We are a clearance company. Our search teams deal with suspect objects at stations, airports and public events, and today a person in a bomb suit too often makes the first approach. We need a remotely driven bomb disposal robot on wheels and tracks, with an arm, a gripper and cameras. It must cross a concourse quickly, climb stairs, pass down a carriage aisle, and lift a bag down from a seat or pull a case from under it. Two people carry it from the van. We build and repair our own field equipment, so worn or broken pieces must be replaceable one at a time in our workshop.

Our teams' accessories clamp to MIL-STD-1913 rails, which the robot must offer. A stop control on the robot must halt it safely, also on a ramp.

We are a medium-sized equipment builder with an assembly hall. Within an hour's drive we have suppliers for casting, moulding, machining, sheet metal, welding, printing, gears, coatings and electronics.

| Target or limit | Value |
|---|---|
| Volume | 40 a year |
| Build cost | at most €35,000 |
| Mass, ready to work | at most 40 kg |
| Load, arm fully stretched ahead | 5 kg |
| Load close in, up to 300 mm ahead of the wheels | 15 kg |
| Reach, shoulder to grip | at least 1.25 m |
| Grip opening | 0 to 170 mm |
| Width for doorways | at most 640 mm |
| Width for aisles, parts taken off by hand | at most 520 mm |
| Speed on level floor | at least 0.9 m/s |
| Stairs | 180 mm rise, 280 mm tread |
| Ramps, up and down | 35° |
| Height of overview camera while driving | at least 1.1 m |
| Supply and running time | 24 V, 2 h mixed work |
| Protection | IP65 |

## Design

**What the brief asks of the structure**

Three cases size the robot: 5 kg at full stretch, 15 kg close in, and a 35° ramp. I calculate with 46 kg, because that is what the pieces add up to.

**1. Fast on floors, narrow in aisles**

Tracks alone are too slow. At 95 rpm a 42-tooth pulley of 10 mm pitch moves the track at 42 × 10 × 95/60 = 665 mm/s. A 200 mm tyre on the same axle gives 1.0 m/s. Wheels alone do not bridge stairs. So the robot has both: tyres of 100 mm radius stand 24 mm proud of the tracks and carry it on floors.

The wheels make it 576 mm wide. Each one sits on a 17 mm hexagon and is held by a push-button ball lock pin. With the wheels pulled off by hand, the axle stubs are 468 mm apart over their ends.

Each side has a 250 W motor with a 40:1 gear: 0.62 × 40 × 0.85 = 21 N m. With 15 kg aboard, a 35° ramp asks 61 × 9.81 × sin 35° × 0.1 / 2 = 17 N m.

**2. Stairs, and not falling on the nose**

Stair noses lie 333 mm apart. A 450 mm wheelbase at times stands on one nose only. Two front flippers, 236 mm long, raise the contact length to about 680 mm, which is more than two pitches.

They are also outriggers. About the front wheels, 5 kg at full stretch asks 5 × 1.33 = 6.7 kg m, and the arm asks more than that again. A chassis of about 27 kg on 0.225 m gives 6 to 7. With the flippers on the floor, the tipping line moves 226 mm forward. If all 500 N rested on their tips, they would need 113 N m. They have 110 rated and 130 peak, and a brake holds them.

The flipper lies between track and wheel, so the front axle runs through the hollow flipper hub. A toothed belt inside the hull drives that axle, and the front track pulley idles on its own bearings.

**3. A shoulder that holds the stretched arm**

The links measure 513 and 620 mm, and the grip lies 290 mm beyond the wrist: 1.42 m in all. At full stretch the weight asks about 155 N m. A size 25 strain wave reducer of the high-torque series bears 140 N m on average and 204 as a repeated peak. Two 150 N gas springs close the gap. With the link level they give 300 × 78 × 292/302 = 22.6 N m.

Dowels carry the torque through both flanges. At 204 N m the three of 6 mm shear with 204,000 / 29 / 3 / 28.3 = 83 MPa. The drive board limits the motor's current so that the joint stalls within 204.

**4. Elbow and wrist within the price**

Strain wave units at every joint would be lighter, but the cost aim rules them out. Only turret and shoulder have them. Elbow, wrist and flippers use bought worms and bronze wheels; wrist and flippers share one box size.

The elbow gives 5 N m × 46 × 0.52 = 120 N m. With the lower link upright, 15 kg at 300 mm ahead of the wheels hangs 0.55 m ahead of the elbow: 81 N m, plus about 32 for the arm. The wrist gives 3.3 × 30 × 0.52 = 51 N m against 15 × 9.81 × 0.29 = 43 for the load and a few for the gripper.

Each wheel sits on a cone under a disc spring and slips when the arm is struck. The motor's brake holds the load, not the worm. A crossed roller bearing takes the elbow's side loads. The upper link lies 65 mm to one side, so the links fold past each other.

**5. Grip**

Each finger's parallel bars, 120 mm between pivots, swing 55°: 2 × 120 × sin 55° = 197 mm of opening. A Tr 12 × 3 screw pulls the nut with about 4,300 N. Shared by two cranks of 12.4 mm lever, that gives 4,300 / 2 × 12.4 / 120 = 222 N at each pad.

**6. Seeing over the work**

A deck mast would need over 0.9 m of pole and would stand in the arm's way. A mast on the elbow needs 0.6 m. With the lower link 32° back, the camera stands at 1.31 m. Three small cameras look forward, back and along the gripper.

**7. Dry hull, safe power**

Forty hulls a year do not repay casting dies, so the hull is welded from 6 mm sides, a 6 mm deck frame and bent 2 mm sheet. Gaskets and O-rings are squeezed by a fifth, and a membrane vent evens out the pressure.

Two people lift about 46 kg from the van, and tracks, wheels and arm give them no safe hold. So four handles are bolted to the deck frame, two on each side. Each leaves a gloved hand 100 mm of width and 35 mm under the grip. Each person carries about 23 kg, which is still to be tried.

The 450 Wh pack on the rear deck allows 225 W on average for two hours. Downhill, the motors feed power back: on the 35° ramp with 15 kg aboard, 343 N × 1 m/s × 0.68 = 233 W. The brake resistor takes 30.5² / 3.9 = 239 W, which is only just enough, so the main board holds the speed downhill to 0.8 m/s: 343 × 0.8 × 0.68 = 187 W. The stop switch opens the contactor and also cuts the feed that enables the travel and shoulder bridges and releases their brakes, so the travel brakes alone must stop the robot on a ramp. Each has to hold 17 / 40 = 0.43 N m at its motor, and more to slow it; their rating isn't specified yet.

**8. Cables through turning joints**

A 21-way slip ring serves the turret, and six-way rings serve roll and pan. Elbow, wrist and tilt are crossed through hollow shafts; the arm's loom loops past the shoulder, and the mast's lead past the elbow. Joint boards in hull, elbow, wrist and head keep motor leads short; the boards in wrist and head need only supply, CAN and video.

**Bought**

- Motors, strain wave units, worm sets, bearings, seals, gas springs
- Tracks, belts, tyres and rims, lock pins
- Battery, radios, camera modules, slip rings, brake resistor

**Making**

- Hull: laser, brake, weld. Bores and deck are machined after welding, since welding distorts them.
- Gear housings, arm blocks and handles: milled from 6061. Seats are bored, and tube sockets slit last.
- Rear axles, joint shafts, gripper bars and jaws: 7075. Cross shaft and jaw screw: 42CrMo4. Front axles: 420 stainless, hardened and ground where bushes and seals run.
- Link tubes: sawn and cross-drilled.
- Guides, idler pulleys and tip rollers: acetal.
- Camera pod, elbow drum and its lid, loom cover, cable tube: printed nylon powder.
- Spur gears: hobbed.

**Assembly and service**

1. Weld, machine and paint the hull; fit driving cameras and brake resistor.
2. Build flipper hubs and rear axles on the bench. A tube backs the outboard bearing's inner ring while the shaft is pressed in; the inboard bearing follows.
3. Fit flipper hubs, front axles, the flippers' worm box, travel drives, rear axles, cross shaft, tensioners, tracks and flippers.
4. Fit trays, boards, front cover and handles.
5. Build and wire the arm on the bench, bolt it on with four M6 screws, and plug it in through the rear hatch.
6. Trim the shoulder's current limit, then fit rear cover, battery and wheels.

The arm comes off as one unit. Battery and wheels need no tools. Most pieces can be replaced singly; the welded hull and a few bonded tubes go together with their neighbours. So replacing one piece at a time is missed at the tubes: their bonded ends must be clamped or screwed instead and sealed, the arm's in sockets as long as the elbow housing's, and how these clear the looms and the folding links has to be worked out. May the welded hull count as one piece?

**Check against the brief**

- Mass 40 kg: missed. The pieces add up to about 46.3 kg, 0.3 of it in the handles, to be confirmed on the scales. The whole welded hull is only about 3.6 kg (1.34 dm³ × 2.7), so running gear, drives and arm must be lightened too; if that does not save 6.3 kg within €35,000, the buyer must choose between mass, load and price.
- 5 kg at full stretch: to be tested. Holding asks an estimated 132 to 137 N m of the reducer's 140, so there is no room for a heavier load.
- 15 kg close in: by estimate, torques suffice only just with the lower link upright or leaning forward, not leaning back; lifting, grip and tipping are to be tested. The elbow's 81 + 32 = 113 N m of 120 rest on a worm efficiency of 0.52, to be measured first: below 0.49 it needs a stronger gearmotor. The main board weighs the load by the shoulder motor's current while that joint lifts it, lets no other joint lift it before, and bars leaning back with more than 5 kg, or the elbow's clutch may slip and drop it. In any pose 5 kg ask at most 5 × 9.81 × 0.91 = 45 N m of the elbow's 120, which leaves 75 for the arm itself. How closely the current tells the load, with gears cold and warm, is to be tested.
- Reach: met, 1.42 m.
- Grip opening: met, 0 to 197 mm.
- Widths: met, 576 and 468 mm.
- Speed: met by calculation, 1.0 m/s on tyres; 0.67 on tracks.
- Stairs: long enough; grip and balance to be tested, with and without wheels.
- Ramps: torque suffices, and so does braking power at the 0.8 m/s allowed downhill; grip, balance and the stop to be tested.
- Camera height: met, 1.31 m while driving. It sinks as the arm stretches.
- Accessory rails: met, two of 75 mm on the deck, 21.2 mm wide with slots at a pitch of 10.
- 24 V: met. Two hours: to be tested.
- IP65: to be tested.
- Cost: not costed, so €35,000 isn't shown until the suppliers' prices are added up. The welded hull, worm joints, shared gear box and absence of dies serve it.

Weak spots:

- Stretched sideways, the robot tips with roughly 1 kg. A tilt sensor on the main board limits the reach there. It cannot feel the load, so the limit follows the weight found at the shoulder, and a lift stops before the robot tips, both reckoned with the wheels off. But in an aisle, a bag on a seat or a case under it lies to the side, so handling them isn't shown: the tipping load at that distance must be worked out, and the stance widened within 520 mm if it falls short.
- With the wheels off, the belly has only about 12 mm of clearance under its screw heads.
- The roll pinion loads its gearmotor's shaft heavily, and the supplier must confirm that rating.

Open points, not yet in the model below:

- Holding up release: mass, cost, tube ends, the buyer's answer on the welded hull, lifting sideways in an aisle, the travel brakes' rating, the elbow's efficiency, and the test of weighing the load at the shoulder.

design.py (build123d, millimetres) builds the pieces and their assembly, and ends with product, the parts list, where each made piece names the folder of its shop programs. Its other words: bodies: what moves as one, the first standing still; joins: how the copies of a body hold; joints: a tree, each at 0 in the pose drawn; loops: pins that close a linkage; couples: gears, screws, belts and cables; rolls: how it runs on the floor; order: each copy with the way it comes from, and how far; show: about six seconds of the product at work; along: threaded on before the wire is fixed; yearly: how many are made in a year; spec: the ratings, loads, sizes and flows of such a product; drives: what moves each axis; tools: tool points with their payload; harnesses: wires and cables with their ends, holds and runs, cut to length. Part 1 of 6:

FILE: design.py
"""Wheel-and-track bomb disposal robot with a five-axis arm, a parallel gripper and a camera mast. It faces -y."""

import math

from build123d import *


# ---------------------------------------------------------------- sizes
# Fits and screw holes
SLIP = 0.1  # off a spigot
RUN = 0.04  # off a shaft in a bush or a hub
TIGHT, PLASTIC_TIGHT = 0.01, 0.08  # interference of a bearing in metal and in acetal
RAW = 0.3  # off a spigot in the raw bore of a tube
O_RING_T, O_GROOVE_W, O_GROOVE_H = 1.5, 2, 1.2  # squeezed by a fifth
O_LEAD_L, O_LEAD_ANGLE, O_LEAD_EDGE = 1.2, 20, 0.3  # a bore's lead-in for an O-ring to ISO 3601-2, and the radius of its edges
TURRET_V_RING, ELBOW_V_RING = (118, 131, 8), (68, 80, 9)  # seat, lip and fitted width
V_RING_STRETCH = 1.5  # the least by which a V-ring's bore is under its seat, where it holds by its own tension
LEAD_IN = 0.5
CLEAR = {2: 2.4, 2.5: 2.9, 3: 3.4, 4: 4.5, 5: 5.5, 6: 6.6, 8: 9}
KEY_W, KEY_SUNK, KEYWAY_TO = 6, 3.5, 12.8  # DIN 6885 for a 20 mm shaft

# Hull
AXLE_Y, AXLE_Z = 225, 100
HULL_X, SIDE_T, BELLY_T, FRAME_T, COVER_T = 145, 6, 2, 6, 3
INNER_X = HULL_X - SIDE_T
HULL_Y, FLAT_Y, BELLY_Z, FRAME_Z = 283, 245, 38, 170
FACET = HULL_Y - FLAT_Y
DECK_Z, FLOOR_Z = FRAME_Z + COVER_T, BELLY_Z + BELLY_T
NOSE_X, NOSE_Y, VISOR_Y = 85, -236, -274
WING_ROOT, WING_BEND, WING_OUTLINE = [(40, VISOR_Y + 8), (72, -FLAT_Y)], 45, [(1, 0, 0), (33, 0, 0), (39, 16, 3), (27, 45, 2)]
BEND_R = 3
FRONT_HATCH, REAR_HATCH = (-96, 96, -216, -56), (-96, 96, 2, 224)
GASKET_W, GASKET_T, REBATE = 5, 1.5, 1.2
FRONT_COVER_SCREWS = [(s * 106, y) for s in (-1, 1) for y in (-208, -168, -90)] + [(0, -227), (0, -40)]
REAR_COVER_SCREWS = [(s * 107, y) for s in (-1, 1) for y in (-8, 72, 152, 234)] + [(0, -8), (0, 234)]
RAIL_X, RAIL_Y, RAIL_L, RAIL_SCREWS = 125, -68, 75, [(0, -25), (0, 25)]
HANDLES_AT, HANDLE_SCREWS, HANDLE_FOOT, HANDLE_H = [(120, -172), (126, 170)], [(0, -57), (0, 57)], 7, 50  # front and rear
SWITCH_AT, ANTENNA_X, ANTENNA_Y = (-130, 28), 128, 88
BATTERY_W, BATTERY_L, BATTERY_H, BATTERY_Y = 150, 225, 52, 114
BATTERY_RAIL_X, BATTERY_RAIL_H, BATTERY_EARS, BATTERY_RAIL_SCREWS = 85, 12, (-80, 80), (-60, 0, 60)
BATTERY_CORNER, BATTERY_PLAY, BATTERY_LEAD_IN = 10, 0.5, 3
SOCKET_Y, SOCKET_SCREWS = 40, [(-17, 0), (17, 0)]
FRONT_CAMERA_Z, REAR_CAMERA_Z = 134, 104
HULL_VENT_X, HULL_VENT_Z = 50, 116  # the breather in the rear wall
LOBE_SCREWS, CLINCH_HOLE = [(s * x, 122) for s in (-1, 1) for x in (98, 128)], 5.4

# Trays and boards
TRAY_T, DAMPER_H, STANDOFF_H, BOARD_T = 1.5, 10, 8, 1.6
TRAY_Z = FLOOR_Z + DAMPER_H
REAR_TRAY, FRONT_TRAY = (-94, 94, 16, 180), (-92, 92, -96, 10)
REAR_DAMPERS = [(s * 86, 104) for s in (-1, 1)] + [(41, 24), (0, 104)]
FRONT_DAMPERS = [(s * 84, y) for s in (-1, 1) for y in (-88, 2)]
MAIN_BOARD, DRIVE_BOARD, JOINT_BOARD, SMALL_BOARD = (124, 76), (60, 68), (62, 48), (56, 40)
MAIN_HOLES = [(x, y) for x in (-57, 0, 57) for y in (-33, 33)]
DRIVE_HOLES = [(x, y) for x in (-25, 25) for y in (-29, 29)]
JOINT_HOLES = [(x, y) for x in (-24, 24) for y in (-10, 10)]
MAIN_AT, DRIVES_AT, HULL_JOINT_AT = (-30, 58), [(x, 145) for x in (-63, 0, 63)], (64, 62)
RADIO_AT, RADIO_SCREWS = [(-2, -46), (50, -46)], [(0, -42), (0, 42)]
CONTACTOR_AT, FUSE_AT, POWER_SCREWS = (-57, -64), (-57, -18), [(-22, 0), (22, 0)]
RESISTOR_AT, RESISTOR_SCREWS, RESISTOR_EAR_T = (-5, -178), [(-28.5, 0), (28.5, 0)], 4
SPREADER, SPREADER_T, SPREADER_SCREWS = (-55, 55, -45, 45), 5, [(x, y) for x in (-42, 42) for y in (-32, 32)]

# Axles; their z runs outward from the hull's side
AXLE_D, AXLE_HEX, HUB_D, SEAL_LAND_D, BUSH_D = 20, 17, 30, 35, 23
HOLDER_PILOT, HOLDER_FLANGE, HOLDER_CIRCLE, HOLDER_BARREL, HOLDER_BORE = 56, 80, 69, 55, 47
AXLE_BEARINGS, IDLER_BEARINGS, IDLER_CLIP, HOLDER_END, AXLE_SEAL_Z = (-2, 15), (6, 18.5), 27.5, 34, 26
AXLE_BUSH_L, AXLE_BUSH_Z, HUB_SEAL_D, HUB_SEAL_Z, FLIPPER_HUB_END, AXLE_COLLAR, THRUST_T = 15, 27, 26, 42.5, 47, (48.7, 52), 1.5
SEAL_SLEEVE, FRONT_HOLLOW, REAR_HOLLOW = (24, 33), (12, 34), (11, 17)
TRACK_KEY, FLIPPER_KEY = 47, 64
TRACK_CLIP, FLIPPER_CLIP = 59, 76  # circlips keep the pulleys on when the wheels are off
GUARD_T = 2
TRACK_Z, TRACK_W, TRACK_R, TRACK_TEETH, TRACK_CLEATS = 5, 36, 66, 42, 33
BELT_T, CLEAT_H, TOOTH_H, TOOTH_PITCH = 4, 6, 2.5, 10  # T10 to DIN 7721
SLIDE_L, SLIDE_H, SLIDE_LIFT, SLIDE_SCREWS, SLIDE_SCREW_V = 320, 20, 10, (-130, -45, 45, 130), 51
TENSION_SCREWS, TENSION_H, JACK_Z, JACK_L = [(-12, 22), (12, 22)], 22, 16, 40
BELT_SLIDE_T, BELT_SLIDE_SCREWS, BELT_SLIDE_TRAVEL, BELT_ROLLER_V, BELT_ROLLER_Z = 6, [(0, -20), (0, -4)], 22, 50, 9
SADDLE_SCREWS, SADDLE_PINS, AXLE_FLOAT = [(y, v) for y in (-24, 8) for v in (-49, 49)], [(-8, -49), (-8, 49)], 0.2
MOTOR_FACE_Z, MOTOR_PILOT, MOTOR_CIRCLE = -45, 40, 54
INNER_PULLEY_R, INNER_PULLEY_Z, INNER_PULLEY_W, INNER_PULLEY_L = 35.2, -37.5, 17, 31  # HTD 45-5M-15
FLIPPER_L, FLIPPER_UP, FLIPPER_PLATE_Z, FLIPPER_PLATE_T, FLIPPER_CIRCLE = 236, 22, 43, 6, 45
FLIPPER_Z, FLIPPER_W, FLIPPER_WEB, FLIPPER_CLEATS, TIP_R, TIP_TEETH = 50, 25, 5, 19, 21.4, 14
TIP_SPIGOT, TIP_SLACK, TIP_TAKE_UP, SNAIL_T, SNAIL_STOP, SNAIL_STEP, SNAIL_PITCH = 10, 6, 2, 4, 18, 0.25, 10
GUIDE_SCREWS = [(0, -82), (0, -140), (0, -198)]
FLIPPER_MODULE, FLIPPER_GEAR, FLIPPER_PINION, FLIPPER_GEAR_Z, FLIPPER_GEAR_W = 2, 45, 20, -19, 11
CROSS_Y = -AXLE_Y + FLIPPER_MODULE * (FLIPPER_GEAR + FLIPPER_PINION) / 2
CROSS_HEX, CROSS_FLOAT, DISTANCE_D, DISTANCE_WALL, HUB_HEX, HEX_CORNER, CAP_PILOT, CAP_CIRCLE = 12, 0.5, 18, 1.5, 27, 0.5, 27, 35
FLIPPER_BOX_X, HANGER_Y, HANGER_SCREWS = 70, -19, [(-24, 0), (24, 0)]
TYRE_R, TYRE_W, TYRE_LUGS, RIM_R = 100, 66, 30, 62
FRONT_WHEEL_Z, REAR_WHEEL_Z = 110, 93
WHEEL_HUB_BACK, WHEEL_HUB_END, WHEEL_CIRCLE, STUB_END, STUB_FLOAT, CHIP_ROOM = -31, 2, 46, -21, 0.5, 2  # from the wheel's middle
LOCK_PIN_D, LOCK_PIN_GRIP, LOCK_PIN_TIP, LOCK_BALL_D, OVER_BALLS, LOCK_PLAY = 10, 60, 9.5, 3, 12, 0.2  # a ball lock pin 10 x 60
BALL_GROOVE_D, BALL_GROOVE_W, STUB_PILOT = 12.4, 4, 17.3

# Turret; its z runs up from the deck
TURRET_Y, FOOT_X, FOOT_Y = -135, 80, 95
FOOT_R, FOOT_ANGLE = math.hypot(FOOT_X, FOOT_Y), math.degrees(math.atan2(FOOT_Y, FOOT_X))
LEG_ANGLES = (FOOT_ANGLE, 180 - FOOT_ANGLE, 180 + FOOT_ANGLE, -FOOT_ANGLE)
BASE_D, BASE_FLANGE, BASE_FLANGE_T, LEG_TOP, LEG_TOE, LEG_SCREW_R, LEG_T = 122, 150, 6, 36, 11.5, 68, 14
TURRET_FACE, TURRET_PLATE_D, TURRET_PLATE_T = 52, 140, 8
REDUCER_D, REDUCER_FLANGE, REDUCER_CIRCLE, OUTPUT_D, OUTPUT_CIRCLE = 90, 110, 100, 70, 58  # size 25
TURRET_OUTPUT_D, BASE_PLATE_D, BASE_PLATE_CIRCLE, TURRET_BELT_C, TURRET_MOTOR_ANGLE = 85, 124, 115, 42.2, 160
MOTOR_SLIDE_T, MOTOR_SLIDE_SCREWS, BELT_SLACK, BELT_TAKE_UP = 3, [(-4, -22), (-4, 22)], 4, 1
BASE_PLUG_Z = 13
OUTPUT_PIN, CASE_PIN, DRAIN_D, DRAIN_R, DRAIN_Z = 6, 5, 2.5, 55.5, 32
TURRET_RING_D, TURRET_RING_L, TURRET_RING_CIRCLE, ROTOR_D, ROTOR_FLATS, ROTOR_END = 25, 70, 35, 12, 10.5, 9  # the turret's slip ring
LOOM_HOLE, LOOM_WAY, LOOM_FLOOR, LOOM_GRIP, CHEEK_CLIP, CLIP_REACH, CLIP_T, TIE_MOUNT_H = 40, 13, 1.5, (-62, 0, 8), (-40, -34), 11, 1, 4
LOOM_D, LOOM_SEAL_L, LOOM_COVER_T, LOOM_SCREWS = 8, 8, 4, [(x, s * y) for x, y in ((-61, 12), (13.5, 23.5)) for s in (-1, 1)]
TURRET_PULLEY_R, TURRET_PINION_R = 22.5, 7.3  # HTD 3M with 48 and 16 teeth

# Shoulder and links
SHOULDER_Z, BARREL_D, BARREL_X, CHEEK_X, CHEEK_T, CHEEK_R = 300, 124, 42, 44, 10, 58
BARREL_SEAM, BARREL_PLUGS, BARREL_PLUG_ANGLE = 30, [(0, -18), (0, 18)], 150
BARREL_GROOVE_D, BARREL_GROOVE_H = (91, 115), 11.5  # lightens the barrel's end behind the left cheek
SHOULDER_RATED, SHOULDER_PEAK = 140, 204  # N m: the limits of the high-torque reducer for average torque and for repeated peaks
CHEEK_FOOT = DECK_Z + TURRET_FACE + TURRET_PLATE_T - SHOULDER_Z
CHEEK_SCREWS = [(s * 45, CHEEK_FOOT + 9) for s in (-1, 1)]
SLEEVE_D, SLEEVE_FLANGE, SLEEVE_CIRCLE, SHOULDER_MOTOR_Z, SHOULDER_MOTOR_CIRCLE = 65, 92, 80, -52, 42
ANCHOR_R, SPRING_X, STUD_AT, EYE_W, EYE_BORE = 78, 21, 292, 8, 8
LOWER_L, LOWER_LEAN, UPPER_L, UPPER_RISE, UPPER_X = 513, 32, 620, 19, -65
BOX_W, BOX_H, BOX_WALL, BOX_R, BOX_FROM, BOX_TO, SPIGOT_L, SPIGOT_SCREWS = 25, 50, 2.5, 8, 64, 284, 40, (10, 30)
FOOT_SEAT, FOOT_SCREWS = 54, [(x, y) for x in (-20, 20) for y in (-17, 17)]
TUBE_D, TUBE_WALL, SOCKET_D, MOTOR_TUBE_L, FLIPPER_TUBE_L, TUBE_PIN = 40, 2, 46, 160, 110, 10
HUB_BARREL_D, HUB_END, HUB_TUBE_FROM, HUB_SOCKET_TO = 72, 90, 32, 72

# Worm boxes: z along the output, the worm along x on the -y side. Flippers and wrist share one size; the elbow's has longer centres
WORM_MODULE, WORM_D, WORM_L, WHEEL_W, THROAT_R, WORM_C, ELBOW_C = 2, 20, 30, 16, 13, 40, 56
WORM_LEAD = math.pi * WORM_MODULE
WORM_BEARING_D, WORM_BEARING_W, WORM_SHOULDERS, WORM_END, PLUG_THREAD = 26, 8, (-25, 23), 31, 28
GREASE_PLUG = [(19, 0)]
CASE_X, CASE_Z, CASE_WALL, COVER_FACE, COVER_ANGLES = 40, 17, 6.5, -20, (-30, 30, 90, 150, 210)
SOCKET_FLOOR, SOCKET_MOUTHS, MOUNT_L, MOUNT_PILOT, MOUNT_PILOT_L = -47, {WORM_C: -85, ELBOW_C: -103}, 12, 22, 12
SOCKET_SCREW = SOCKET_FLOOR - MOUNT_L / 2
CLAMP_RIB, CLAMP_Z, CLAMP_SCREWS, SLIT_W, SLIT_END = 34, 10, [(5.5, 28.5), (15.5, 28.5)], 2, -62  # the screws' places are from the mouth
CLAMP_LUG_L, CLAMP_LAND, STOP_HOLE = 21, 22, 6  # the elbow's rib is cut down behind its lug, and its slit ends in a hole
SHAFT_D, SHAFT_TAIL, SHAFT_END, SHAFT_CIRCLE, SHAFT_PIN, SHAFT_BORE, CLUTCH_T = 35, -35, 26, 25, 5, 12, 4
ELBOW_BEARING = (50, 62, 80, 13)  # crossed rollers for 680 N m of tilt; the turret's peak, pushing sideways at the jaws, asks 160
ELBOW_BEARING_Z, ELBOW_SHAFT_END, ELBOW_SHOULDER_D, ELBOW_CIRCLE, ELBOW_PIN, ELBOW_BOSS_D, ELBOW_RING_CIRCLE, ELBOW_RING_T, HUB_FLOOR = (14, 27), 24, 56, 34, 6, 100, 90, 3, 34
CLUTCHES = {WORM_C: (47, 12, 52), ELBOW_C: (73, 9, 78)}  # the cone's large end and half angle, and the plate
CAP_D, COVER_END, ENCODER_SCREWS = 60, -28, [(0, -17), (0, 17)]
DRUM_D, DRUM_BORE, DRUM_SEAM, DRUM_END, JUNCTION_END, DRUM_CIRCLE = 86, 80.6, -70, -78, -108, 94
VENT_AT, VENT_D = [(8, 0)], 5
DRUM_WIRE_Z, DRUM_TIE_R, DRUM_TIE_Z, TRUNK_Z, MAST_LEAD_ANGLE = -62, 57.5, -30, -92, 150
UPPER_TUBE_L = UPPER_L + SOCKET_FLOOR - HUB_TUBE_FROM

# Small gearmotors: case, length, pilot, screw circle, hexagon of the shaft
MOTOR_32, MOTOR_26, MOTOR_20 = (32, 120, 18, 26, 6), (26, 96, 14, 20, 6), (20, 56, 8, 15, 4)
GEAR_26_L, BODY_26_D, SOCKET_26 = 40, 22, (13.7, 0, -46)  # behind the gear: motor 34, brake 14 and sensor 8 long
ANGLE_MOTOR_D, ANGLE_MOTOR_Z, ANGLE_MOTOR_END = 18, -12, 64  # the tilt's gearmotor lies at right angles to its shaft

# Wrist and gripper; distances run forward from the wrist axis
DISC_D, DISC_FROM, DISC_TO = 116, 24, 33
ROLL_X, WRIST_X, WRIST_LOW, WRIST_TOP, WRIST_BACK, WRIST_PLATE, WRIST_HEAD, WRIST_FRONT = 5, 37, -38, 46, -46, 33, 37, 63
WRIST_SCREWS = [(x, v) for x in (-31, 31) for v in (-32, 40)]
WRIST_LID_SCREWS = [(f, v) for f in (-36, 16) for v in (-27, 27)]
ROLL_GEAR, ROLL_PINION, ROLL_BEARING_D, ROLL_RING_CIRCLE = 40, 17, 60, 67  # module 1
ROLL_C = (ROLL_GEAR + ROLL_PINION) / 2
SLIP_RING_SCREWS, ROLL_PINS = [(-9.5, 0), (9.5, 0)], [(-29, 24), (29, 24)]
RING_CIRCLE, RING_PLATE_T, RING_SEAT, RING_ROTOR, RING_LEADS, ROLL_PILLAR_L, PAN_PILLAR_L, PAN_RING_TURN = 42, 2, 8.2, (-9.9, 4.5), (0, -6.25, -13), 8, 10, 115
WRIST_BOARD_Z, ROLL_GEAR_Z, ROLL_SEAT_D, ROLL_FLATS, CAN_D, CAN_BORE, CAN_END, NECK_BORE = -7, 39, 32, 30, 29.5, 27, 25.5, 34
NECK_D, NECK_END, NECK_PLUG, NECK_SCREWS = 50, 128, 108, [(x, v) for x in (-20, 20) for v in (-6, 6)]
PALM_Z, PALM_T, PALM_FLANGE_T, PALM_BLOCK_T, NOSE_FROM, NOSE_TO = 13, 3, 2, 12, 188, 203
PALM_SCREWS, NOSE_SCREWS = [(-27.5, 135.5), (27.5, 135.5)], [(-11.5, 198), (11.5, 198)]
INNER_PIVOT, OUTER_PIVOT, BAR_L, BAR_T, BAR_Z, PIVOT_D, FINGER_OPEN = (25, 159), (42, 154), 120, 3, 9.5, 6, 25
JAW_SPAN = (OUTER_PIVOT[0] - INNER_PIVOT[0], OUTER_PIVOT[1] - INNER_PIVOT[1])
DRIVE_PIN_AT, WEB_SCREWS, JAW_H, JAW_L, PAD_T = 10.5, (41, 82), 18.6, 48, 3
PALM_SPIGOT_D, PALM_SPIGOT_H, THRUST_BEARING, NOSE_BUSH = 8, 1.3, (8, 21, 5.75), (8, 10, 6)
PALM_BEARING, PALM_BUSH, PALM_SEAL_W = (10, 24, 5.75), (10, 12, 6), 3
JAW_THREAD, JAW_PITCH, JAW_THREAD_FROM, NUT_L, NUT_PIN_X = 12, 3, 161, 12, 11.5  # Tr 12 x 3 to DIN 103
CRANK_R, CRANK_ANGLE, TONGUE_Z, JAW_LINK_L, JAW_LINK_T, JAW_PIN, JAW_EYE_R, FINGER_SWING = 14, 207.5, 5, 16, 4, 5, 4.5, 55

# Small cameras; z runs forward from the back
CAMERA_L, CAMERA_BACK_T, CAMERA_LAMPS = 36, 5, [(-29, 0), (29, 0)]
CAMERA_SCREWS, CAMERA_MOUNT = [(x, v) for x in (-17, 17) for v in (-14.5, 14.5)], [(0, -15.5), (0, 15.5)]
CAMERA_GROOVES, CAMERA_GROOVE_W, CAMERA_GROOVE_H = (11, 15, 19, 23, 27), 2, 1
WRIST_CAMERA_AT, WRIST_CAMERA_DIP, STALK_BACK, STALK_UP = (46, 58), 8, 32, 40
CAMERA_FOOT_SCREWS = [(-19, 46), (19, 46)]

# Mast and head; the head's z runs up from the underside of its bracket
MAST_X, MAST_SEAT, MAST_FOOT_L, POLE_D, POLE_FROM, POLE_L, PLUG_L, HEAD_UP = -55, 32, 118, 30, 94, 114, 47, 398
MAST_FLAT, STRAP_T, STRAP_SCREWS, LEVER_Z, STRAP_PINS, SPINDLE_FOOT = 13, 10, (10, 38), -95, (-120, -84), -125
PAN_TURN, PAN_D, PAN_L, PAN_OFFSET, PAN_SCREWS = -22, 58, 70, 9, [(-13, -10), (-13, 10), (32, -13), (32, 13)]
HEAD_GEAR, HEAD_PINION, SPINDLE_D, SPINDLE_BORE, SPINDLE_HEX, HEAD_BEARING_D = 31, 17, 15, 8.5, 13, 24 - TIGHT  # module 1
HEAD_C, TILT_PINION_ANGLE = (HEAD_GEAR + HEAD_PINION) / 2, 30
HEAD_Y, POST_OUT, POST_IN, POST_H, FOOT_END, FOOT_H, LID_T = 25, -74, -28, 243, 76, 34, 2
PAN_RIM_H, PAN_PLUG_ANGLES, FOOT_PLUG = 10, (45, 135, 225, 315), [(68, 17)]  # blanked seats for accessories
POST_SCREWS = [(y, z) for y in (-13, 13) for z in (16, 28)]
POST_LID_SCREWS = [(y, z) for y in (-19, 19) for z in (4.5, 125, POST_H - 4.5)]
FOOT_LID_SCREWS = [(x, y) for x in (POST_IN + 4, FOOT_END - 4) for y in (-20, 20)]
TILT_Z, TILT_BOSS_D, TILT_BOSS_L, TILT_CIRCLE, HEAD_BOARD_Z, HEAD_WIRE_Z = 175, 56, 22, 38, 80, 22
POD_D, POD_X, POD_BACK, POD_FRONT, POD_WALL, POD_CIRCLE, POD_FLANGE_CIRCLE = 100, 51, -62, 52, 3, 88, 32
LAMPS, LAMP_D, LAMP_BACK, LAMP_FRONT, ZOOM_SCREWS = [(-29, 76), (29, 76)], 44, 8, 48, [(0, -20), (0, 24)]

HULL_OUTLINE = [(-FLAT_Y, FRAME_Z), (-HULL_Y, FRAME_Z - FACET), (-HULL_Y, BELLY_Z + FACET), (-FLAT_Y, BELLY_Z),
                (FLAT_Y, BELLY_Z), (HULL_Y, BELLY_Z + FACET), (HULL_Y, FRAME_Z - FACET), (FLAT_Y, FRAME_Z)]
CAMERA_OUTLINE = [(45, -7, 4), (45, 7, 4), (33, 16, 4), (12, 21, 4), (-12, 21, 4), (-33, 16, 4),
                  (-45, 7, 4), (-45, -7, 4), (-33, -16, 4), (-12, -21, 4), (12, -21, 4), (33, -16, 4)]

# ---------------------------------------------------------------- features
# Each adds to, or cuts from, the piece that is being built, from a to b along the normal of the plane "on".
TOP, SIDE, FRONT = Plane.XY, Plane.YZ, Plane.XZ
CENTRE = ((0, 0),)
CUT = Mode.SUBTRACT


def polar(r, angle):
    return r * math.cos(math.radians(angle)), r * math.sin(math.radians(angle))


def circle_of(d, count, start=0, about=(0, 0)):
    return shifted([polar(d / 2, start + 360 * k / count) for k in range(count)], about)


def shifted(points, by):
    return [(u + by[0], v + by[1], *rest) for u, v, *rest in points]


def rect(u0, u1, v0, v1, r=0, grow=0):
    return [(u, v, r) for u, v in ((u0 - grow, v0 - grow), (u1 + grow, v0 - grow), (u1 + grow, v1 + grow), (u0 - grow, v1 + grow))]


def hexagon(across_flats, *radius):
    return [(*corner, *radius) for corner in circle_of(across_flats / math.cos(math.radians(30)), 6)]


def outline(corners):
    """A sketch through corners (u, v), or (u, v, radius) where they are rounded."""
    points, ends = [Vector(*c[:2]) for c in corners], []
    for k, (corner, p) in enumerate(zip(corners, points)):
        r = corner[2] if len(corner) > 2 else 0
        back, on = (points[k - 1] - p).normalized(), (points[(k + 1) % len(points)] - p).normalized()
        half = math.radians(back.get_angle(on)) / 2
        ends.append((p + back * r / math.tan(half), p + (back + on).normalized() * (r / math.sin(half) - r), p + on * r / math.tan(half)) if r else (p,))
    with BuildSketch() as sketch:
        with BuildLine():
            for last, this in zip(ends[-1:] + ends, ends):
                if (last[-1] - this[0]).length > 1e-6:
                    Line(last[-1], this[0])
                if len(this) > 1:
                    ThreePointArc(*this)
        make_face()
    return sketch.sketch


def lobe(a, ra, b, rb):
    """A sketch round two circles, as a belt runs."""
    a, b = Vector(*a), Vector(*b)
    way = (b - a).normalized()
    turn = math.degrees(math.acos((ra - rb) / (b - a).length))
    left, right = way.rotate(Axis.Z, turn), way.rotate(Axis.Z, -turn)
    with BuildSketch() as sketch:
        with BuildLine():
            Line(a + right * ra, b + right * rb)
            ThreePointArc(b + right * rb, b + way * rb, b + left * rb)
            Line(b + left * rb, a + left * ra)
            ThreePointArc(a + left * ra, a - way * ra, a + right * ra)
        make_face()
    return sketch.sketch


def arc_slot(r, width, start, sweep):
    """A sketch of a slot with round ends along a circle."""
    with BuildSketch() as sketch:
        with BuildLine(mode=Mode.PRIVATE):
            middle = CenterArc((0, 0), r, start, sweep)
        SlotArc(middle, width)
    return sketch.sketch


def pad(shape, a, b, on=TOP, mode=Mode.ADD):
    sketch = outline(shape) if isinstance(shape, list) else shape
    extrude(on.offset(a) * sketch, amount=b - a, dir=on.z_dir, mode=mode)


def pocket(shape, a, b, on=TOP):
    pad(shape, a, b, on, CUT)


def boss(d, a, b, at=CENTRE, on=TOP, mode=Mode.ADD):
    with Locations(*[Location(on) * Pos(u, v, (a + b) / 2) for u, v in at]):
        Cylinder(d / 2, abs(b - a), mode=mode)


def bore(d, a, b, at=CENTRE, on=TOP):
    boss(d, a, b, at, on, CUT)


def seat(d, a, b, at=CENTRE, on=TOP, mouth=None):
    """A bore with a 90 degree lead-in at its mouth, a."""
    depth = (mouth - d) / 2 if mouth else LEAD_IN
    bore(d, a, b, at, on)
    with Locations(*[Location(on) * Pos(u, v, a) * Rot(0 if b > a else 180, 0, 0) for u, v in at]):
        Cone(d / 2 + depth, d / 2, depth, align=(Align.CENTER, Align.CENTER, Align.MIN), mode=CUT)


def countersunk(screw, a, b, at=CENTRE, on=TOP):
    """A clearance hole for an ISO 10642 screw."""
    seat(CLEAR[screw], a, b, at, on, 2.24 * screw)


def revolved(corners, on=TOP, mode=Mode.ADD):
    """Corners (radius, height) turned about the plane's normal."""
    revolve(Location(on) * Location(Plane.XZ) * outline(corners), axis=Axis(on.origin, on.z_dir), mode=mode)


def sealed_bore(d, a, b, at=CENTRE, on=TOP):
    """A bore that an O-ring enters at its upper end, a. The lead-in's rounded edges are cut but not drawn"""
    mouth = d / 2 + O_LEAD_L * math.tan(math.radians(O_LEAD_ANGLE))
    bore(d, a, b, at, on)
    with Locations(*[Location(on) * Pos(u, v, a - O_LEAD_L / 2) for u, v in at]):
        Cone(d / 2, mouth, O_LEAD_L, mode=CUT)


def drilled(d, a, b, on):
    """A blind hole with its 118 degree point."""
    revolved([(0, a), (d / 2, a), (d / 2, b), (0, b - 0.3 * d)], on, CUT)


def turned(start, outside, inside=(), edge=LEAD_IN, on=TOP):
    """Steps (diameter, up to) outside and inside, from start; every outer corner is chamfered."""
    def stairs(steps):
        return [Vector(d / 2, z) for (d, to), (_, since) in zip(steps, [(0, start), *steps]) for z in (since, to)]

    ring, corners = stairs(outside) + stairs(inside or [(0, outside[-1][1])])[::-1], []
    for k, p in enumerate(ring):
        back, ahead = ring[k - 1] - p, ring[(k + 1) % len(ring)] - p
        size = min(edge, math.floor(4 * min(back.length, ahead.length)) / 10)
        if p.X and ahead.cross(back).Z > 0 and size >= 0.3:
            corners += [p + back.normalized() * size, p + ahead.normalized() * size]
        else:
            corners.append(p)
    revolved([(p.X, p.Y) for p in corners], on)


def flats(across, a, b):
    """A hexagon milled on a round end."""
    with BuildSketch() as waste:
        Circle(across)
        Polygon(*hexagon(across), align=None, mode=CUT)
    pocket(waste.sketch, a, b)


def keyseat(middle, length):
    """For a DIN 6885 A key on the +x side of an axle."""
    half = (length - KEY_W) / 2 + SLIP
    pocket(lobe((0, middle - half), KEY_W / 2, (0, middle + half), KEY_W / 2), AXLE_D / 2 - KEY_SUNK, AXLE_D / 2, SIDE)


def keyway(a, b):
    pocket(rect(0, KEYWAY_TO, -KEY_W / 2, KEY_W / 2), a, b)


def tooth_gaps(r, count, a, b, mouth=6, floor=3.6, depth=2.8, root=1.2):
    """The grooves of a toothed belt's pulley."""
    gap = outline([(r + 0.5, -mouth / 2), (r + 0.5, mouth / 2), (r - depth, floor / 2, root), (r - depth, -floor / 2, root)])
    pocket(Sketch([Rot(0, 0, 360 * k / count) * gap.face() for k in range(count)]), a, b)


def involute(module, count, shift=0, radial_foot=True):
    """The sketch of a 20 degree gear with a tooth on +x and a backlash of a tenth of the module."""
    pitch, pressure = module * count / 2, math.radians(20)
    base, tip, root = pitch * math.cos(pressure), pitch + min(module + shift, 1.25 * module), pitch + shift - 1.25 * module

    def half(r):
        angle = math.acos(min(base / r, 1))
        return math.degrees(math.pi / count / 2 + (shift * math.tan(pressure) - module / 20) / pitch + math.tan(pressure) - pressure - math.tan(angle) + angle)

    radii = (max(base, root), pitch, tip) if radial_foot else (root, (root + tip) / 2, tip)
    with BuildSketch() as sketch:
        with BuildLine():
            for middle in [360 * k / count for k in range(count)]:
                for s in (-1, 1):
                    ThreePointArc(*[polar(r, middle + s * half(r)) for r in radii])
                    if radii[0] > root:
                        Line(polar(root, middle + s * half(root)), polar(base, middle + s * half(base)))
                ThreePointArc(*[polar(tip, middle + s * half(tip)) for s in (-1, 0, 1)])
                Line(polar(root, middle + half(root)), polar(root, middle + 360 / count - half(root)))
        make_face()
    return sketch.sketch


def wheel_teeth(centres):
    return (2 * centres - WORM_D) // WORM_MODULE


def along_belt(length, ra, rb, count):
    """Even places round two wheels, at the origin and at -y, with x pointing out; and whether each lies clear of the wheels."""
    lean = math.asin((ra - rb) / length)
    run, arc_a, arc_b = length * math.cos(lean), ra * (math.pi + 2 * lean), rb * (math.pi - 2 * lean)
    for k in range(count):
        s = (2 * run + arc_a + arc_b) * k / count
        y, r, start, arc = (0, ra, -lean, arc_a) if s < arc_a + run else (-length, rb, math.pi + lean, arc_b)
        s -= (arc_a + run) * bool(y)
        yield Pos(0, y) * Rot(0, 0, math.degrees(start + min(s, arc) / r)) * Pos(r, max(s - arc, 0)), 2.2 * TOOTH_PITCH < s - arc < run - 2.2 * TOOTH_PITCH


def band(length, ra, rb, thick, a, b):
    pad(lobe((0, 0), ra + thick, (0, -length), rb + thick) - lobe((0, 0), ra, (0, -length), rb), a, b)


# ---------------------------------------------------------------- hull
TRACK_HOLES = [(y, AXLE_Z + s * SLIDE_SCREW_V) for y in SLIDE_SCREWS for s in (-1, 1)] + shifted(TENSION_SCREWS, (0, AXLE_Z))
SEALED_SCREWS = shifted(BELT_SLIDE_SCREWS, (0, AXLE_Z)) + shifted(SADDLE_SCREWS, (AXLE_Y, AXLE_Z))


def make_right_hull_side():
    axles = [(-AXLE_Y, AXLE_Z), (AXLE_Y, AXLE_Z)]
    with BuildPart() as side:
        pad(HULL_OUTLINE, 0, SIDE_T, SIDE)
        for y0, y1 in ((-130, -24), (24, 178)):
            pocket(rect(y0, y1, AXLE_Z - 42, AXLE_Z + 42, 10), 0, 4, SIDE)
        for y0, y1 in ((-235, -140), (-120, -55), (-35, 35), (55, 120), (140, 190)):
            pocket(lobe((y0 + 8.5, 153), 8.5, (y1 - 8.5, 153), 8.5), 0, 4, SIDE)
        sealed_bore(HOLDER_PILOT, SIDE_T, 0, axles, SIDE)
        bore(4, 0, SIDE_T, [p for axle in axles for p in circle_of(HOLDER_CIRCLE, 6, 30, axle)], SIDE)
        sealed_bore(CAP_PILOT, SIDE_T, 0, [(CROSS_Y, AXLE_Z)], SIDE)
        bore(3, 0, SIDE_T, circle_of(CAP_CIRCLE, 3, 0, (CROSS_Y, AXLE_Z)), SIDE)
        bore(5, 0, SIDE_T, TRACK_HOLES, SIDE)
        bore(CLEAR[5], 0, SIDE_T, SEALED_SCREWS, SIDE)
        bore(6, 0, SIDE_T, shifted(SADDLE_PINS, axles[1]), SIDE)
    return side.part


def make_left_hull_side():
    with BuildPart() as side:
        mirror(make_right_hull_side(), about=SIDE)
    return side.part


def make_belly():
    """One sheet, bent six times; its front is two lobes with the camera's recess between them."""
    along, mitre = BELLY_T * math.sin(math.radians(45)), BELLY_T * math.tan(math.radians(22.5))
    outer = [(y, z, (BEND_R + BELLY_T) * (z < FRAME_Z)) for y, z in HULL_OUTLINE]
    inner = [(FLAT_Y - along, FRAME_Z - along, 0), (HULL_Y - BELLY_T, FRAME_Z - FACET - mitre, BEND_R),
             (HULL_Y - BELLY_T, BELLY_Z + FACET + mitre, BEND_R), (FLAT_Y - mitre, FLOOR_Z, BEND_R)]
    with BuildPart() as belly:
        pad(outer + inner + [(-y, z, r) for y, z, r in inner[::-1]], -INNER_X, INNER_X, SIDE)
        pocket(rect(-NOSE_X, NOSE_X, -HULL_Y, NOSE_Y), BELLY_Z, FRAME_Z)
        bore(CLEAR[3], BELLY_Z, FLOOR_Z, FRONT_DAMPERS + REAR_DAMPERS)
        bore(CLEAR[4], BELLY_Z, FLOOR_Z, shifted(SPREADER_SCREWS, RESISTOR_AT))
        bore(CLINCH_HOLE, HULL_Y, HULL_Y - BELLY_T, LOBE_SCREWS, FRONT)
        bore(CLINCH_HOLE, -HULL_Y, BELLY_T - HULL_Y, shifted(CAMERA_MOUNT, (0, REAR_CAMERA_Z)), FRONT)
        bore(10, -HULL_Y, BELLY_T - HULL_Y, [(0, REAR_CAMERA_Z)], FRONT)
        bore(VENT_D + RAW, -HULL_Y, BELLY_T - HULL_Y, [(HULL_VENT_X, HULL_VENT_Z)], FRONT)
    return belly.part


NOSE_GAP = BELLY_T + 0.5
NOSE_CHEEK = [(1.5 - FLAT_Y, FLOOR_Z), (NOSE_GAP - HULL_Y, BELLY_Z + FACET + 1), (NOSE_GAP - HULL_Y, FRAME_Z - FACET - 1),
              (1.2 - FLAT_Y, FRAME_Z - NOSE_GAP + 0.2), (1.2 - FLAT_Y, FRAME_Z - FRAME_T)]


def make_nose_wall():
    """Its cheeks close the lobes, half a millimetre inside the belly."""
    x, y, r = NOSE_X + BELLY_T, NOSE_Y + BELLY_T, BEND_R + BELLY_T
    with BuildPart() as wall:
        pad([(-x, -HULL_Y), (-x, y, r), (x, y, r), (x, -HULL_Y), (NOSE_X, -HULL_Y), (NOSE_X, NOSE_Y, BEND_R), (-NOSE_X, NOSE_Y, BEND_R), (-NOSE_X, -HULL_Y)], BELLY_Z, FRAME_Z)
        pad([(0, FLOOR_Z), *NOSE_CHEEK, (0, FRAME_Z - FRAME_T)], -x, x, SIDE, Mode.INTERSECT)
        bore(CLINCH_HOLE, -NOSE_Y, -y, shifted(CAMERA_MOUNT, (0, FRONT_CAMERA_Z)), FRONT)
        bore(10, -NOSE_Y, -y, [(0, FRONT_CAMERA_Z)], FRONT)
    return wall.part


FEET = [(sx * FOOT_X, TURRET_Y + sy * FOOT_Y) for sx in (-1, 1) for sy in (-1, 1)]
RAIL_HOLES = [p for s in (-1, 1) for p in shifted(RAIL_SCREWS, (s * RAIL_X, RAIL_Y))]
HANDLE_HOLES = [[p for s in (-1, 1) for p in shifted(HANDLE_SCREWS, (s * x, y))] for x, y in HANDLES_AT]
ANTENNAS = [(s * ANTENNA_X, ANTENNA_Y) for s in (-1, 1)]


def make_deck_frame():
    with BuildPart() as frame:
        pad(rect(-INNER_X, INNER_X, 1.45 - FLAT_Y, FLAT_Y - 1.45), 0, FRAME_T)
        for hatch in (FRONT_HATCH, REAR_HATCH):
            pocket(rect(*hatch, 6), 0, FRAME_T)
            pocket(rect(*hatch, 6 + GASKET_W, GASKET_W), FRAME_T - REBATE, FRAME_T)
        for s in (-1, 1):  # lightening, clear of the strips that carry the turret
            for y0, y1 in ((-205, -127), (42, 74), (125, 215)):  # and of the handles' screws
                pocket(rect(s * 112, s * 134, y0, y1, 7), 0, 4)
        bore(4, 0, FRAME_T, FRONT_COVER_SCREWS + REAR_COVER_SCREWS + RAIL_HOLES)
        bore(5, 0, FRAME_T, HANDLE_HOLES[0] + HANDLE_HOLES[1])
        bore(6, 0, FRAME_T, FEET)
        bore(12, 0, FRAME_T, ANTENNAS + [SWITCH_AT])
        countersunk(4, FRAME_T, 0, shifted(HANGER_SCREWS, (FLIPPER_BOX_X, HANGER_Y)))
    return frame.part


def gasket(hatch):
    """Squeezed by a fifth when the cover seats"""
    with BuildPart() as seal:
        pad(rect(*hatch, 5.5 + GASKET_W, GASKET_W - 0.5), 0, GASKET_T)
        pocket(rect(*hatch, 6), 0, GASKET_T)
    return seal.part


def make_front_gasket():
    return gasket(FRONT_HATCH)


def make_rear_gasket():
    return gasket(REAR_HATCH)


COVER_HALF = [WING_ROOT[0] + (0,), WING_ROOT[1] + (0,), (143, -FLAT_Y, 2), (143, -140, 2), (108, -146, 2), (143, -106, 2), (143, -24, 3)]
COVER_OUTLINE = [(0, VISOR_Y, 3), *COVER_HALF, *[(-x, y, r) for x, y, r in COVER_HALF[::-1]]]


def make_front_cover():
    """Its pointed visor roofs the driving camera, and a wing on each side is bent down toward the lobe."""
    start, end = (Vector(*p) for p in WING_ROOT)
    along = (end - start).normalized()
    fold, root = Axis(start - (0, 0, BEND_R), along), Plane(start, x_dir=along, z_dir=(0, 0, -1))
    with BuildPart() as wing:
        revolve(Location(root) * Location(FRONT) * outline(rect(WING_OUTLINE[0][0], WING_OUTLINE[1][0], -COVER_T, 0)), fold, WING_BEND)
        pad(WING_OUTLINE, -COVER_T, 0, Plane(Location(root) * Pos(0, 0, BEND_R) * Rot(WING_BEND, 0, 0) * Pos(0, 0, -BEND_R)))
    with BuildPart() as cover:
        pad(COVER_OUTLINE, 0, COVER_T)
        add(wing.part)
        mirror(wing.part, about=SIDE)
        bore(BASE_PLATE_D + 0.5, 0, COVER_T, [(0, TURRET_Y)])
        bore(CLEAR[4], 0, COVER_T, FRONT_COVER_SCREWS + RAIL_HOLES)
        bore(CLEAR[5], 0, COVER_T, HANDLE_HOLES[0])
        bore(CLEAR[6], 0, COVER_T, FEET)
    return cover.part


def make_rear_cover():
    with BuildPart() as cover:
        pad(rect(-113, 113, -15, 241, 6), 0, COVER_T)
        bore(CLEAR[4], 0, COVER_T, REAR_COVER_SCREWS + [(s * BATTERY_RAIL_X, BATTERY_Y + y) for s in (-1, 1) for y in BATTERY_RAIL_SCREWS])
        bore(24.4, 0, COVER_T, [(0, SOCKET_Y)])
        bore(3, 0, COVER_T, shifted(SOCKET_SCREWS, (0, SOCKET_Y)))
    return cover.part


RAIL_SECTION = [(s * x, z) for s in (1, -1) for x, z in [(7.8, 0), (7.8, 4), (10.6, 6.8), (10.6, 7.4), (8, 10)][::s]]


def make_deck_rail():
    """MIL-STD-1913: 21.2 wide, slots of 5.3 at a pitch of 10."""
    with BuildPart() as rail:
        pad(RAIL_SECTION, -RAIL_L / 2, RAIL_L / 2, FRONT)
        with Locations((0, 0, 10)), GridLocations(0, 10, 1, 7):
            Box(22, 5.3, 6, mode=CUT)
        bore(CLEAR[4], 0, 10, RAIL_SCREWS)
        bore(8, 4, 10, RAIL_SCREWS)
    return rail.part

def make_carrying_handle():
    """Its screws sit deep in its legs, which drain above the foot."""
    with BuildPart() as handle:
        for s in (-1, 1):
            pad([(-7.5, 0), (7.5, 0), (7.5, HANDLE_H, 5), (-7.5, HANDLE_H, 5)], s * 50, s * 64, FRONT)
        boss(14, -51, 51, [(0, HANDLE_H - 8)], FRONT)
        bore(CLEAR[5], 0, HANDLE_FOOT, HANDLE_SCREWS)
        bore(9.5, HANDLE_FOOT, HANDLE_H, HANDLE_SCREWS)
        bore(3, -64, 64, [(0, HANDLE_FOOT + 2)], FRONT)
    return handle.part


def make_battery_rail():
    """Its ends cup the pack's corners, and lead it onto the socket."""
    side, end = BATTERY_W / 2 + BATTERY_PLAY - BATTERY_RAIL_X, BATTERY_L / 2 + BATTERY_PLAY
    half = [(5, end + 5, 18), (side - 15, end + 5, 2), (side - 15, end, 2), (side, end, BATTERY_CORNER + BATTERY_PLAY), (side, 92, 3), (-5, 85, 8)]
    with BuildPart() as rail:
        pad(half + [(x, -y, r) for x, y, r in half[::-1]], 0, BATTERY_RAIL_H)
        bore(4, 0, BATTERY_RAIL_H, [(0, y) for y in BATTERY_RAIL_SCREWS])
        bore(5, 0, BATTERY_RAIL_H, [(0, y) for y in BATTERY_EARS])
    return rail.part


TRAY_STANDOFFS = shifted(MAIN_HOLES, MAIN_AT) + shifted([(y, x) for x, y in JOINT_HOLES], HULL_JOINT_AT) + [p for at in DRIVES_AT for p in shifted(DRIVE_HOLES, at)]
TRAY_NUTS = [p for at in RADIO_AT for p in shifted(RADIO_SCREWS, at)] + shifted(POWER_SCREWS, CONTACTOR_AT) + shifted(POWER_SCREWS, FUSE_AT)


def make_rear_tray():
    with BuildPart() as tray:
        pad(rect(*REAR_TRAY, 5), 0, TRAY_T)
        pocket(rect(FLIPPER_BOX_X - 19, HULL_X, 0, 26, 5), 0, TRAY_T)  # passes the flippers' motor
        for at in DRIVES_AT + shifted([(-28.5, 0), (28.5, 0)], MAIN_AT):
            pocket(shifted(rect(-19, 19, -24, 24, 8), at), 0, TRAY_T)
        bore(CLEAR[3], 0, TRAY_T, REAR_DAMPERS)
        bore(4.2, 0, TRAY_T, TRAY_STANDOFFS)
    return tray.part


def make_front_tray():
    with BuildPart() as tray:
        pad(rect(*FRONT_TRAY, 5), 0, TRAY_T)
        bore(CLEAR[3], 0, TRAY_T, FRONT_DAMPERS)
        bore(CLINCH_HOLE, 0, TRAY_T, TRAY_NUTS)
    return tray.part


def make_heat_spreader():
    """Bedded in thermal paste, it stores the brake resistor's heat and spreads it over the belly"""
    with BuildPart() as plate:
        pad(rect(*SPREADER, 12), 0, SPREADER_T)
        bore(4, 0, SPREADER_T, SPREADER_SCREWS + RESISTOR_SCREWS)
    return plate.part


def board(size, holes, corner, passage=0):
    with BuildPart() as card:
        pad(rect(-size[0] / 2, size[0] / 2, -size[1] / 2, size[1] / 2, corner), 0, BOARD_T)
        bore(3.2, 0, BOARD_T, holes)
        if passage:
            bore(passage, 0, BOARD_T)
    return card.part


def make_main_board():
    return board(MAIN_BOARD, MAIN_HOLES, 3)


def make_drive_board():
    return board(DRIVE_BOARD, DRIVE_HOLES, 3)


def make_joint_board():
    return board(JOINT_BOARD, JOINT_HOLES, 4, passage=9)


def make_small_joint_board():
    return board(SMALL_BOARD, JOINT_HOLES, 4, passage=9)


# ---------------------------------------------------------------- running gear
def make_track_guard():
    with BuildPart() as guard:
        pad([(math.copysign(abs(y) + 3, y), z + math.copysign(4, z - AXLE_Z), 12) for y, z in HULL_OUTLINE], 0, GUARD_T, SIDE)
        bore(HOLDER_FLANGE + 1, 0, GUARD_T, [(s * AXLE_Y, AXLE_Z) for s in (-1, 1)], SIDE)
        bore(45, 0, GUARD_T, [(CROSS_Y, AXLE_Z)], SIDE)
        bore(CLEAR[5], 0, GUARD_T, TRACK_HOLES, SIDE)
        bore(11, 0, GUARD_T, SEALED_SCREWS, SIDE)
        for y0, y1 in ((-128, -26), (26, 174)):
            pocket(rect(y0, y1, AXLE_Z - 38, AXLE_Z + 38, 12), 0, GUARD_T, SIDE)
    return guard.part


SLIDE_FACE, SLIDE_W = TRACK_R - TOOTH_H, TRACK_Z + TRACK_W - GUARD_T - 4


def make_track_slide():
    """The track's teeth run on its +y face. The jack screw raises the upper one in its slots, which takes up 1.5 mm of track"""
    screw_y = SLIDE_SCREW_V - SLIDE_FACE
    with BuildPart() as slide:
        pad([(-SLIDE_L / 2, 0, 8), (10 - SLIDE_L / 2, -SLIDE_H, 3), (SLIDE_L / 2 - 10, -SLIDE_H, 3), (SLIDE_L / 2, 0, 8)], 0, SLIDE_W)
        for x, half in ((-87, 19), (-22, 5), (22, 5), (87, 19)):
            pocket(lobe((x - half, -10.5), 6, (x + half, -10.5), 6), 0, SLIDE_W)
            pocket(rect(x - half - 6, x + half + 6, -SLIDE_H, -10.5), 8, SLIDE_W)
        bore(11, 0, SLIDE_W, [(s * 145, -10) for s in (-1, 1)])
        low = screw_y - SLIDE_LIFT
        ear = [(16.5, 2 - SLIDE_H, 0), (16.5, -SLIDE_H, 0), (9, -SLIDE_H, 6.5), (9, low - 8, 3)]
        for x in SLIDE_SCREWS:
            pad(shifted(ear + [(-u, v, r) for u, v, r in ear[::-1]], (x, 0)), 0, 8)
            pocket(lobe((x, low), 2.75, (x, screw_y), 2.75), 0, 8)
            pocket(lobe((x, low), 5.25, (x, screw_y), 5.25), 8, SLIDE_W)
    return slide.part


def make_tension_block():
    with BuildPart() as block:
        pad(rect(-19, 19, -6, 6, 3), 0, TENSION_H)
        bore(CLEAR[5], 0, TENSION_H, [(u, 0) for u, _ in TENSION_SCREWS])
        bore(6, -6, 6, [(0, JACK_Z)], FRONT)
    return block.part


def make_belt_slide():
    """Pushed down its slot, it presses a roller on the inner belt's back, and takes up 2 mm of belt"""
    low, high = BELT_SLIDE_SCREWS
    with BuildPart() as slide:
        pad(lobe(low, 9, (0, BELT_ROLLER_V), 9), 0, BELT_SLIDE_T)
        pocket(lobe(low, 2.75, (0, high[1] + BELT_SLIDE_TRAVEL), 2.75), 0, BELT_SLIDE_T)
        countersunk(5, 0, BELT_SLIDE_T, [(0, BELT_ROLLER_V)])
    return slide.part


def make_nut_bar():
    """Two screws from outside the hull draw it onto the belt slide"""
    low, high = BELT_SLIDE_SCREWS
    with BuildPart() as bar:
        pad(lobe(low, 6, high, 6), 0, 5)
        bore(5, 0, 5, BELT_SLIDE_SCREWS)
    return bar.part


def make_roller_pin():
    with BuildPart() as pin:
        turned(0, [(14, BELT_ROLLER_Z), (10, BELT_ROLLER_Z + 15.8)], [(5, BELT_ROLLER_Z + 15.8)], edge=0.3)
    return pin.part


def sealed_pilot(d):
    """Steps of a pilot in the hull's side, with the groove for its O-ring."""
    return [(d - RUN, -(SIDE_T + O_GROOVE_W) / 2), (d - 2 * O_GROOVE_H, (O_GROOVE_W - SIDE_T) / 2), (d - RUN, 0)]


def make_bearing_holder():
    with BuildPart() as holder:
        turned(-SIDE_T, [*sealed_pilot(HOLDER_PILOT), (HOLDER_FLANGE, 4), (58.5, IDLER_BEARINGS[0]), (HOLDER_BARREL, IDLER_CLIP), (52, IDLER_CLIP + 2.1), (HOLDER_BARREL, HOLDER_END)],
               [(HOLDER_BORE - TIGHT, 7), (42, AXLE_BEARINGS[1]), (HOLDER_BORE - TIGHT, HOLDER_END)])
        countersunk(4, 4, 0, circle_of(HOLDER_CIRCLE, 6))
    return holder.part


def make_shaft_cap():
    with BuildPart() as cap:
        turned(-SIDE_T, [*sealed_pilot(CAP_PILOT), (44, 4)], [(19, 1 - SIDE_T), (12, 2), (0, 4)])
        countersunk(3, 4, 0, circle_of(CAP_CIRCLE, 3, 90))
    return cap.part


def make_motor_saddle():
    """Bridges the inner belt, and carries the travel motor in line with the rear axle"""
    with BuildPart() as saddle:
        pad(rect(-54, 54, -32, 16, 3), MOTOR_FACE_Z, -SIDE_T)
        pad([(-54, 0), (54, 0), (54, 16, 3), (36, 16, 12), (17, 33, 12), (-17, 33, 12), (-36, 16, 12), (-54, 16, 3)], MOTOR_FACE_Z, MOTOR_FACE_Z + 6)
        pocket(rect(-44, 44, -40, 40), MOTOR_FACE_Z + 6, 0)
        seat(MOTOR_PILOT, MOTOR_FACE_Z, MOTOR_FACE_Z + 6)
        countersunk(5, MOTOR_FACE_Z + 6, MOTOR_FACE_Z, circle_of(MOTOR_CIRCLE, 4, 45))
        bore(5, -SIDE_T, -21, [(v, y) for y, v in SADDLE_SCREWS])
        bore(6, -SIDE_T, -16, [(v, y) for y, v in SADDLE_PINS])
    return saddle.part


def clip_groove(shaft, at):
    """Steps of an axle up to, and through, the groove for a DIN 471 circlip."""
    groove, _, thick = CIRCLIPS[shaft]
    return [(shaft - RUN, at), (groove, at + thick + SLIP)]


def ball_groove(wheel):
    """From and to, in the axle of the wheel that stands there"""
    flank = wheel + WHEEL_HUB_END - LOCK_PIN_GRIP + LOCK_PLAY
    return flank - BALL_GROOVE_W, flank


def wheel_stub(wheel):
    """A short hexagon drives the wheel, and leaves the robot narrow without it; a blind bore takes the ball lock pin"""
    flats(AXLE_HEX - SLIP, wheel + WHEEL_HUB_BACK, wheel + STUB_END)
    seat(LOCK_PIN_D, wheel + STUB_END, wheel + WHEEL_HUB_END - LOCK_PIN_GRIP - LOCK_PIN_TIP - CHIP_ROOM)
    bore(BALL_GROOVE_D, *ball_groove(wheel))


def make_rear_axle():
    """Its inner hexagon floats in the pulley on the motor's shaft."""
    end = REAR_WHEEL_Z + STUB_END
    with BuildPart() as axle:
        turned(-22, [(AXLE_D - RUN, -6), (HUB_D, -3.6), (28.6, AXLE_BEARINGS[0]), (HUB_D, SEAL_SLEEVE[1]), (SEAL_LAND_D, 35), *clip_groove(AXLE_D, TRACK_CLIP), (AXLE_D - RUN, end)],
               [REAR_HOLLOW, (0, end)])
        flats(AXLE_HEX - AXLE_FLOAT, -22, -6)
        keyseat(TRACK_KEY, 20)
        wheel_stub(REAR_WHEEL_Z)
    return axle.part


FRONT_AXLE_FROM = INNER_PULLEY_Z + INNER_PULLEY_W - INNER_PULLEY_L - SLIP


def make_front_axle():
    """Hardened and ground where its bushes and its seal run. It is drilled from both ends, and the wall between the bores shuts the hull."""
    end = FRONT_WHEEL_Z + STUB_END
    with BuildPart() as axle:
        turned(FRONT_AXLE_FROM - 3.5, [*clip_groove(16, FRONT_AXLE_FROM - 1.1), (AXLE_D - RUN, AXLE_COLLAR[0]), (HUB_D, AXLE_COLLAR[1]),
                                       *clip_groove(AXLE_D, FLIPPER_CLIP), (AXLE_D - RUN, end)], [FRONT_HOLLOW, (0, end)])
        flats(AXLE_HEX - RUN, FRONT_AXLE_FROM, FRONT_AXLE_FROM + INNER_PULLEY_L)
        keyseat(FLIPPER_KEY, 20)
        wheel_stub(FRONT_WHEEL_Z)
    return axle.part


def make_seal_sleeve():
    """Hardened and plunge-ground; pressed on a rear axle or a flipper hub, it is the lip seal's land"""
    start, end = SEAL_SLEEVE
    with BuildPart() as sleeve:
        turned(start, [(SEAL_LAND_D, end)], [(HUB_D - 3 * TIGHT, end)])
    return sleeve.part


def pulley_rim(r, start, width):
    """Steps of a rim with the groove for the track's guide rib."""
    return [(2 * r, start + width / 2 - 3.5), (2 * r - 6.4, start + width / 2 + 3.5), (2 * r, start + width)]


def make_track_pulley():
    web, end = TRACK_Z + TRACK_W, TRACK_CLIP
    with BuildPart() as pulley:
        turned(TRACK_Z, pulley_rim(TRACK_R, TRACK_Z, TRACK_W) + [(36, end)], [(120, 35), (AXLE_D, end)])
        tooth_gaps(TRACK_R, TRACK_TEETH, TRACK_Z, web)
        bore(32, 35, web, circle_of(80, 6))
        keyway(35, end)
    return pulley.part
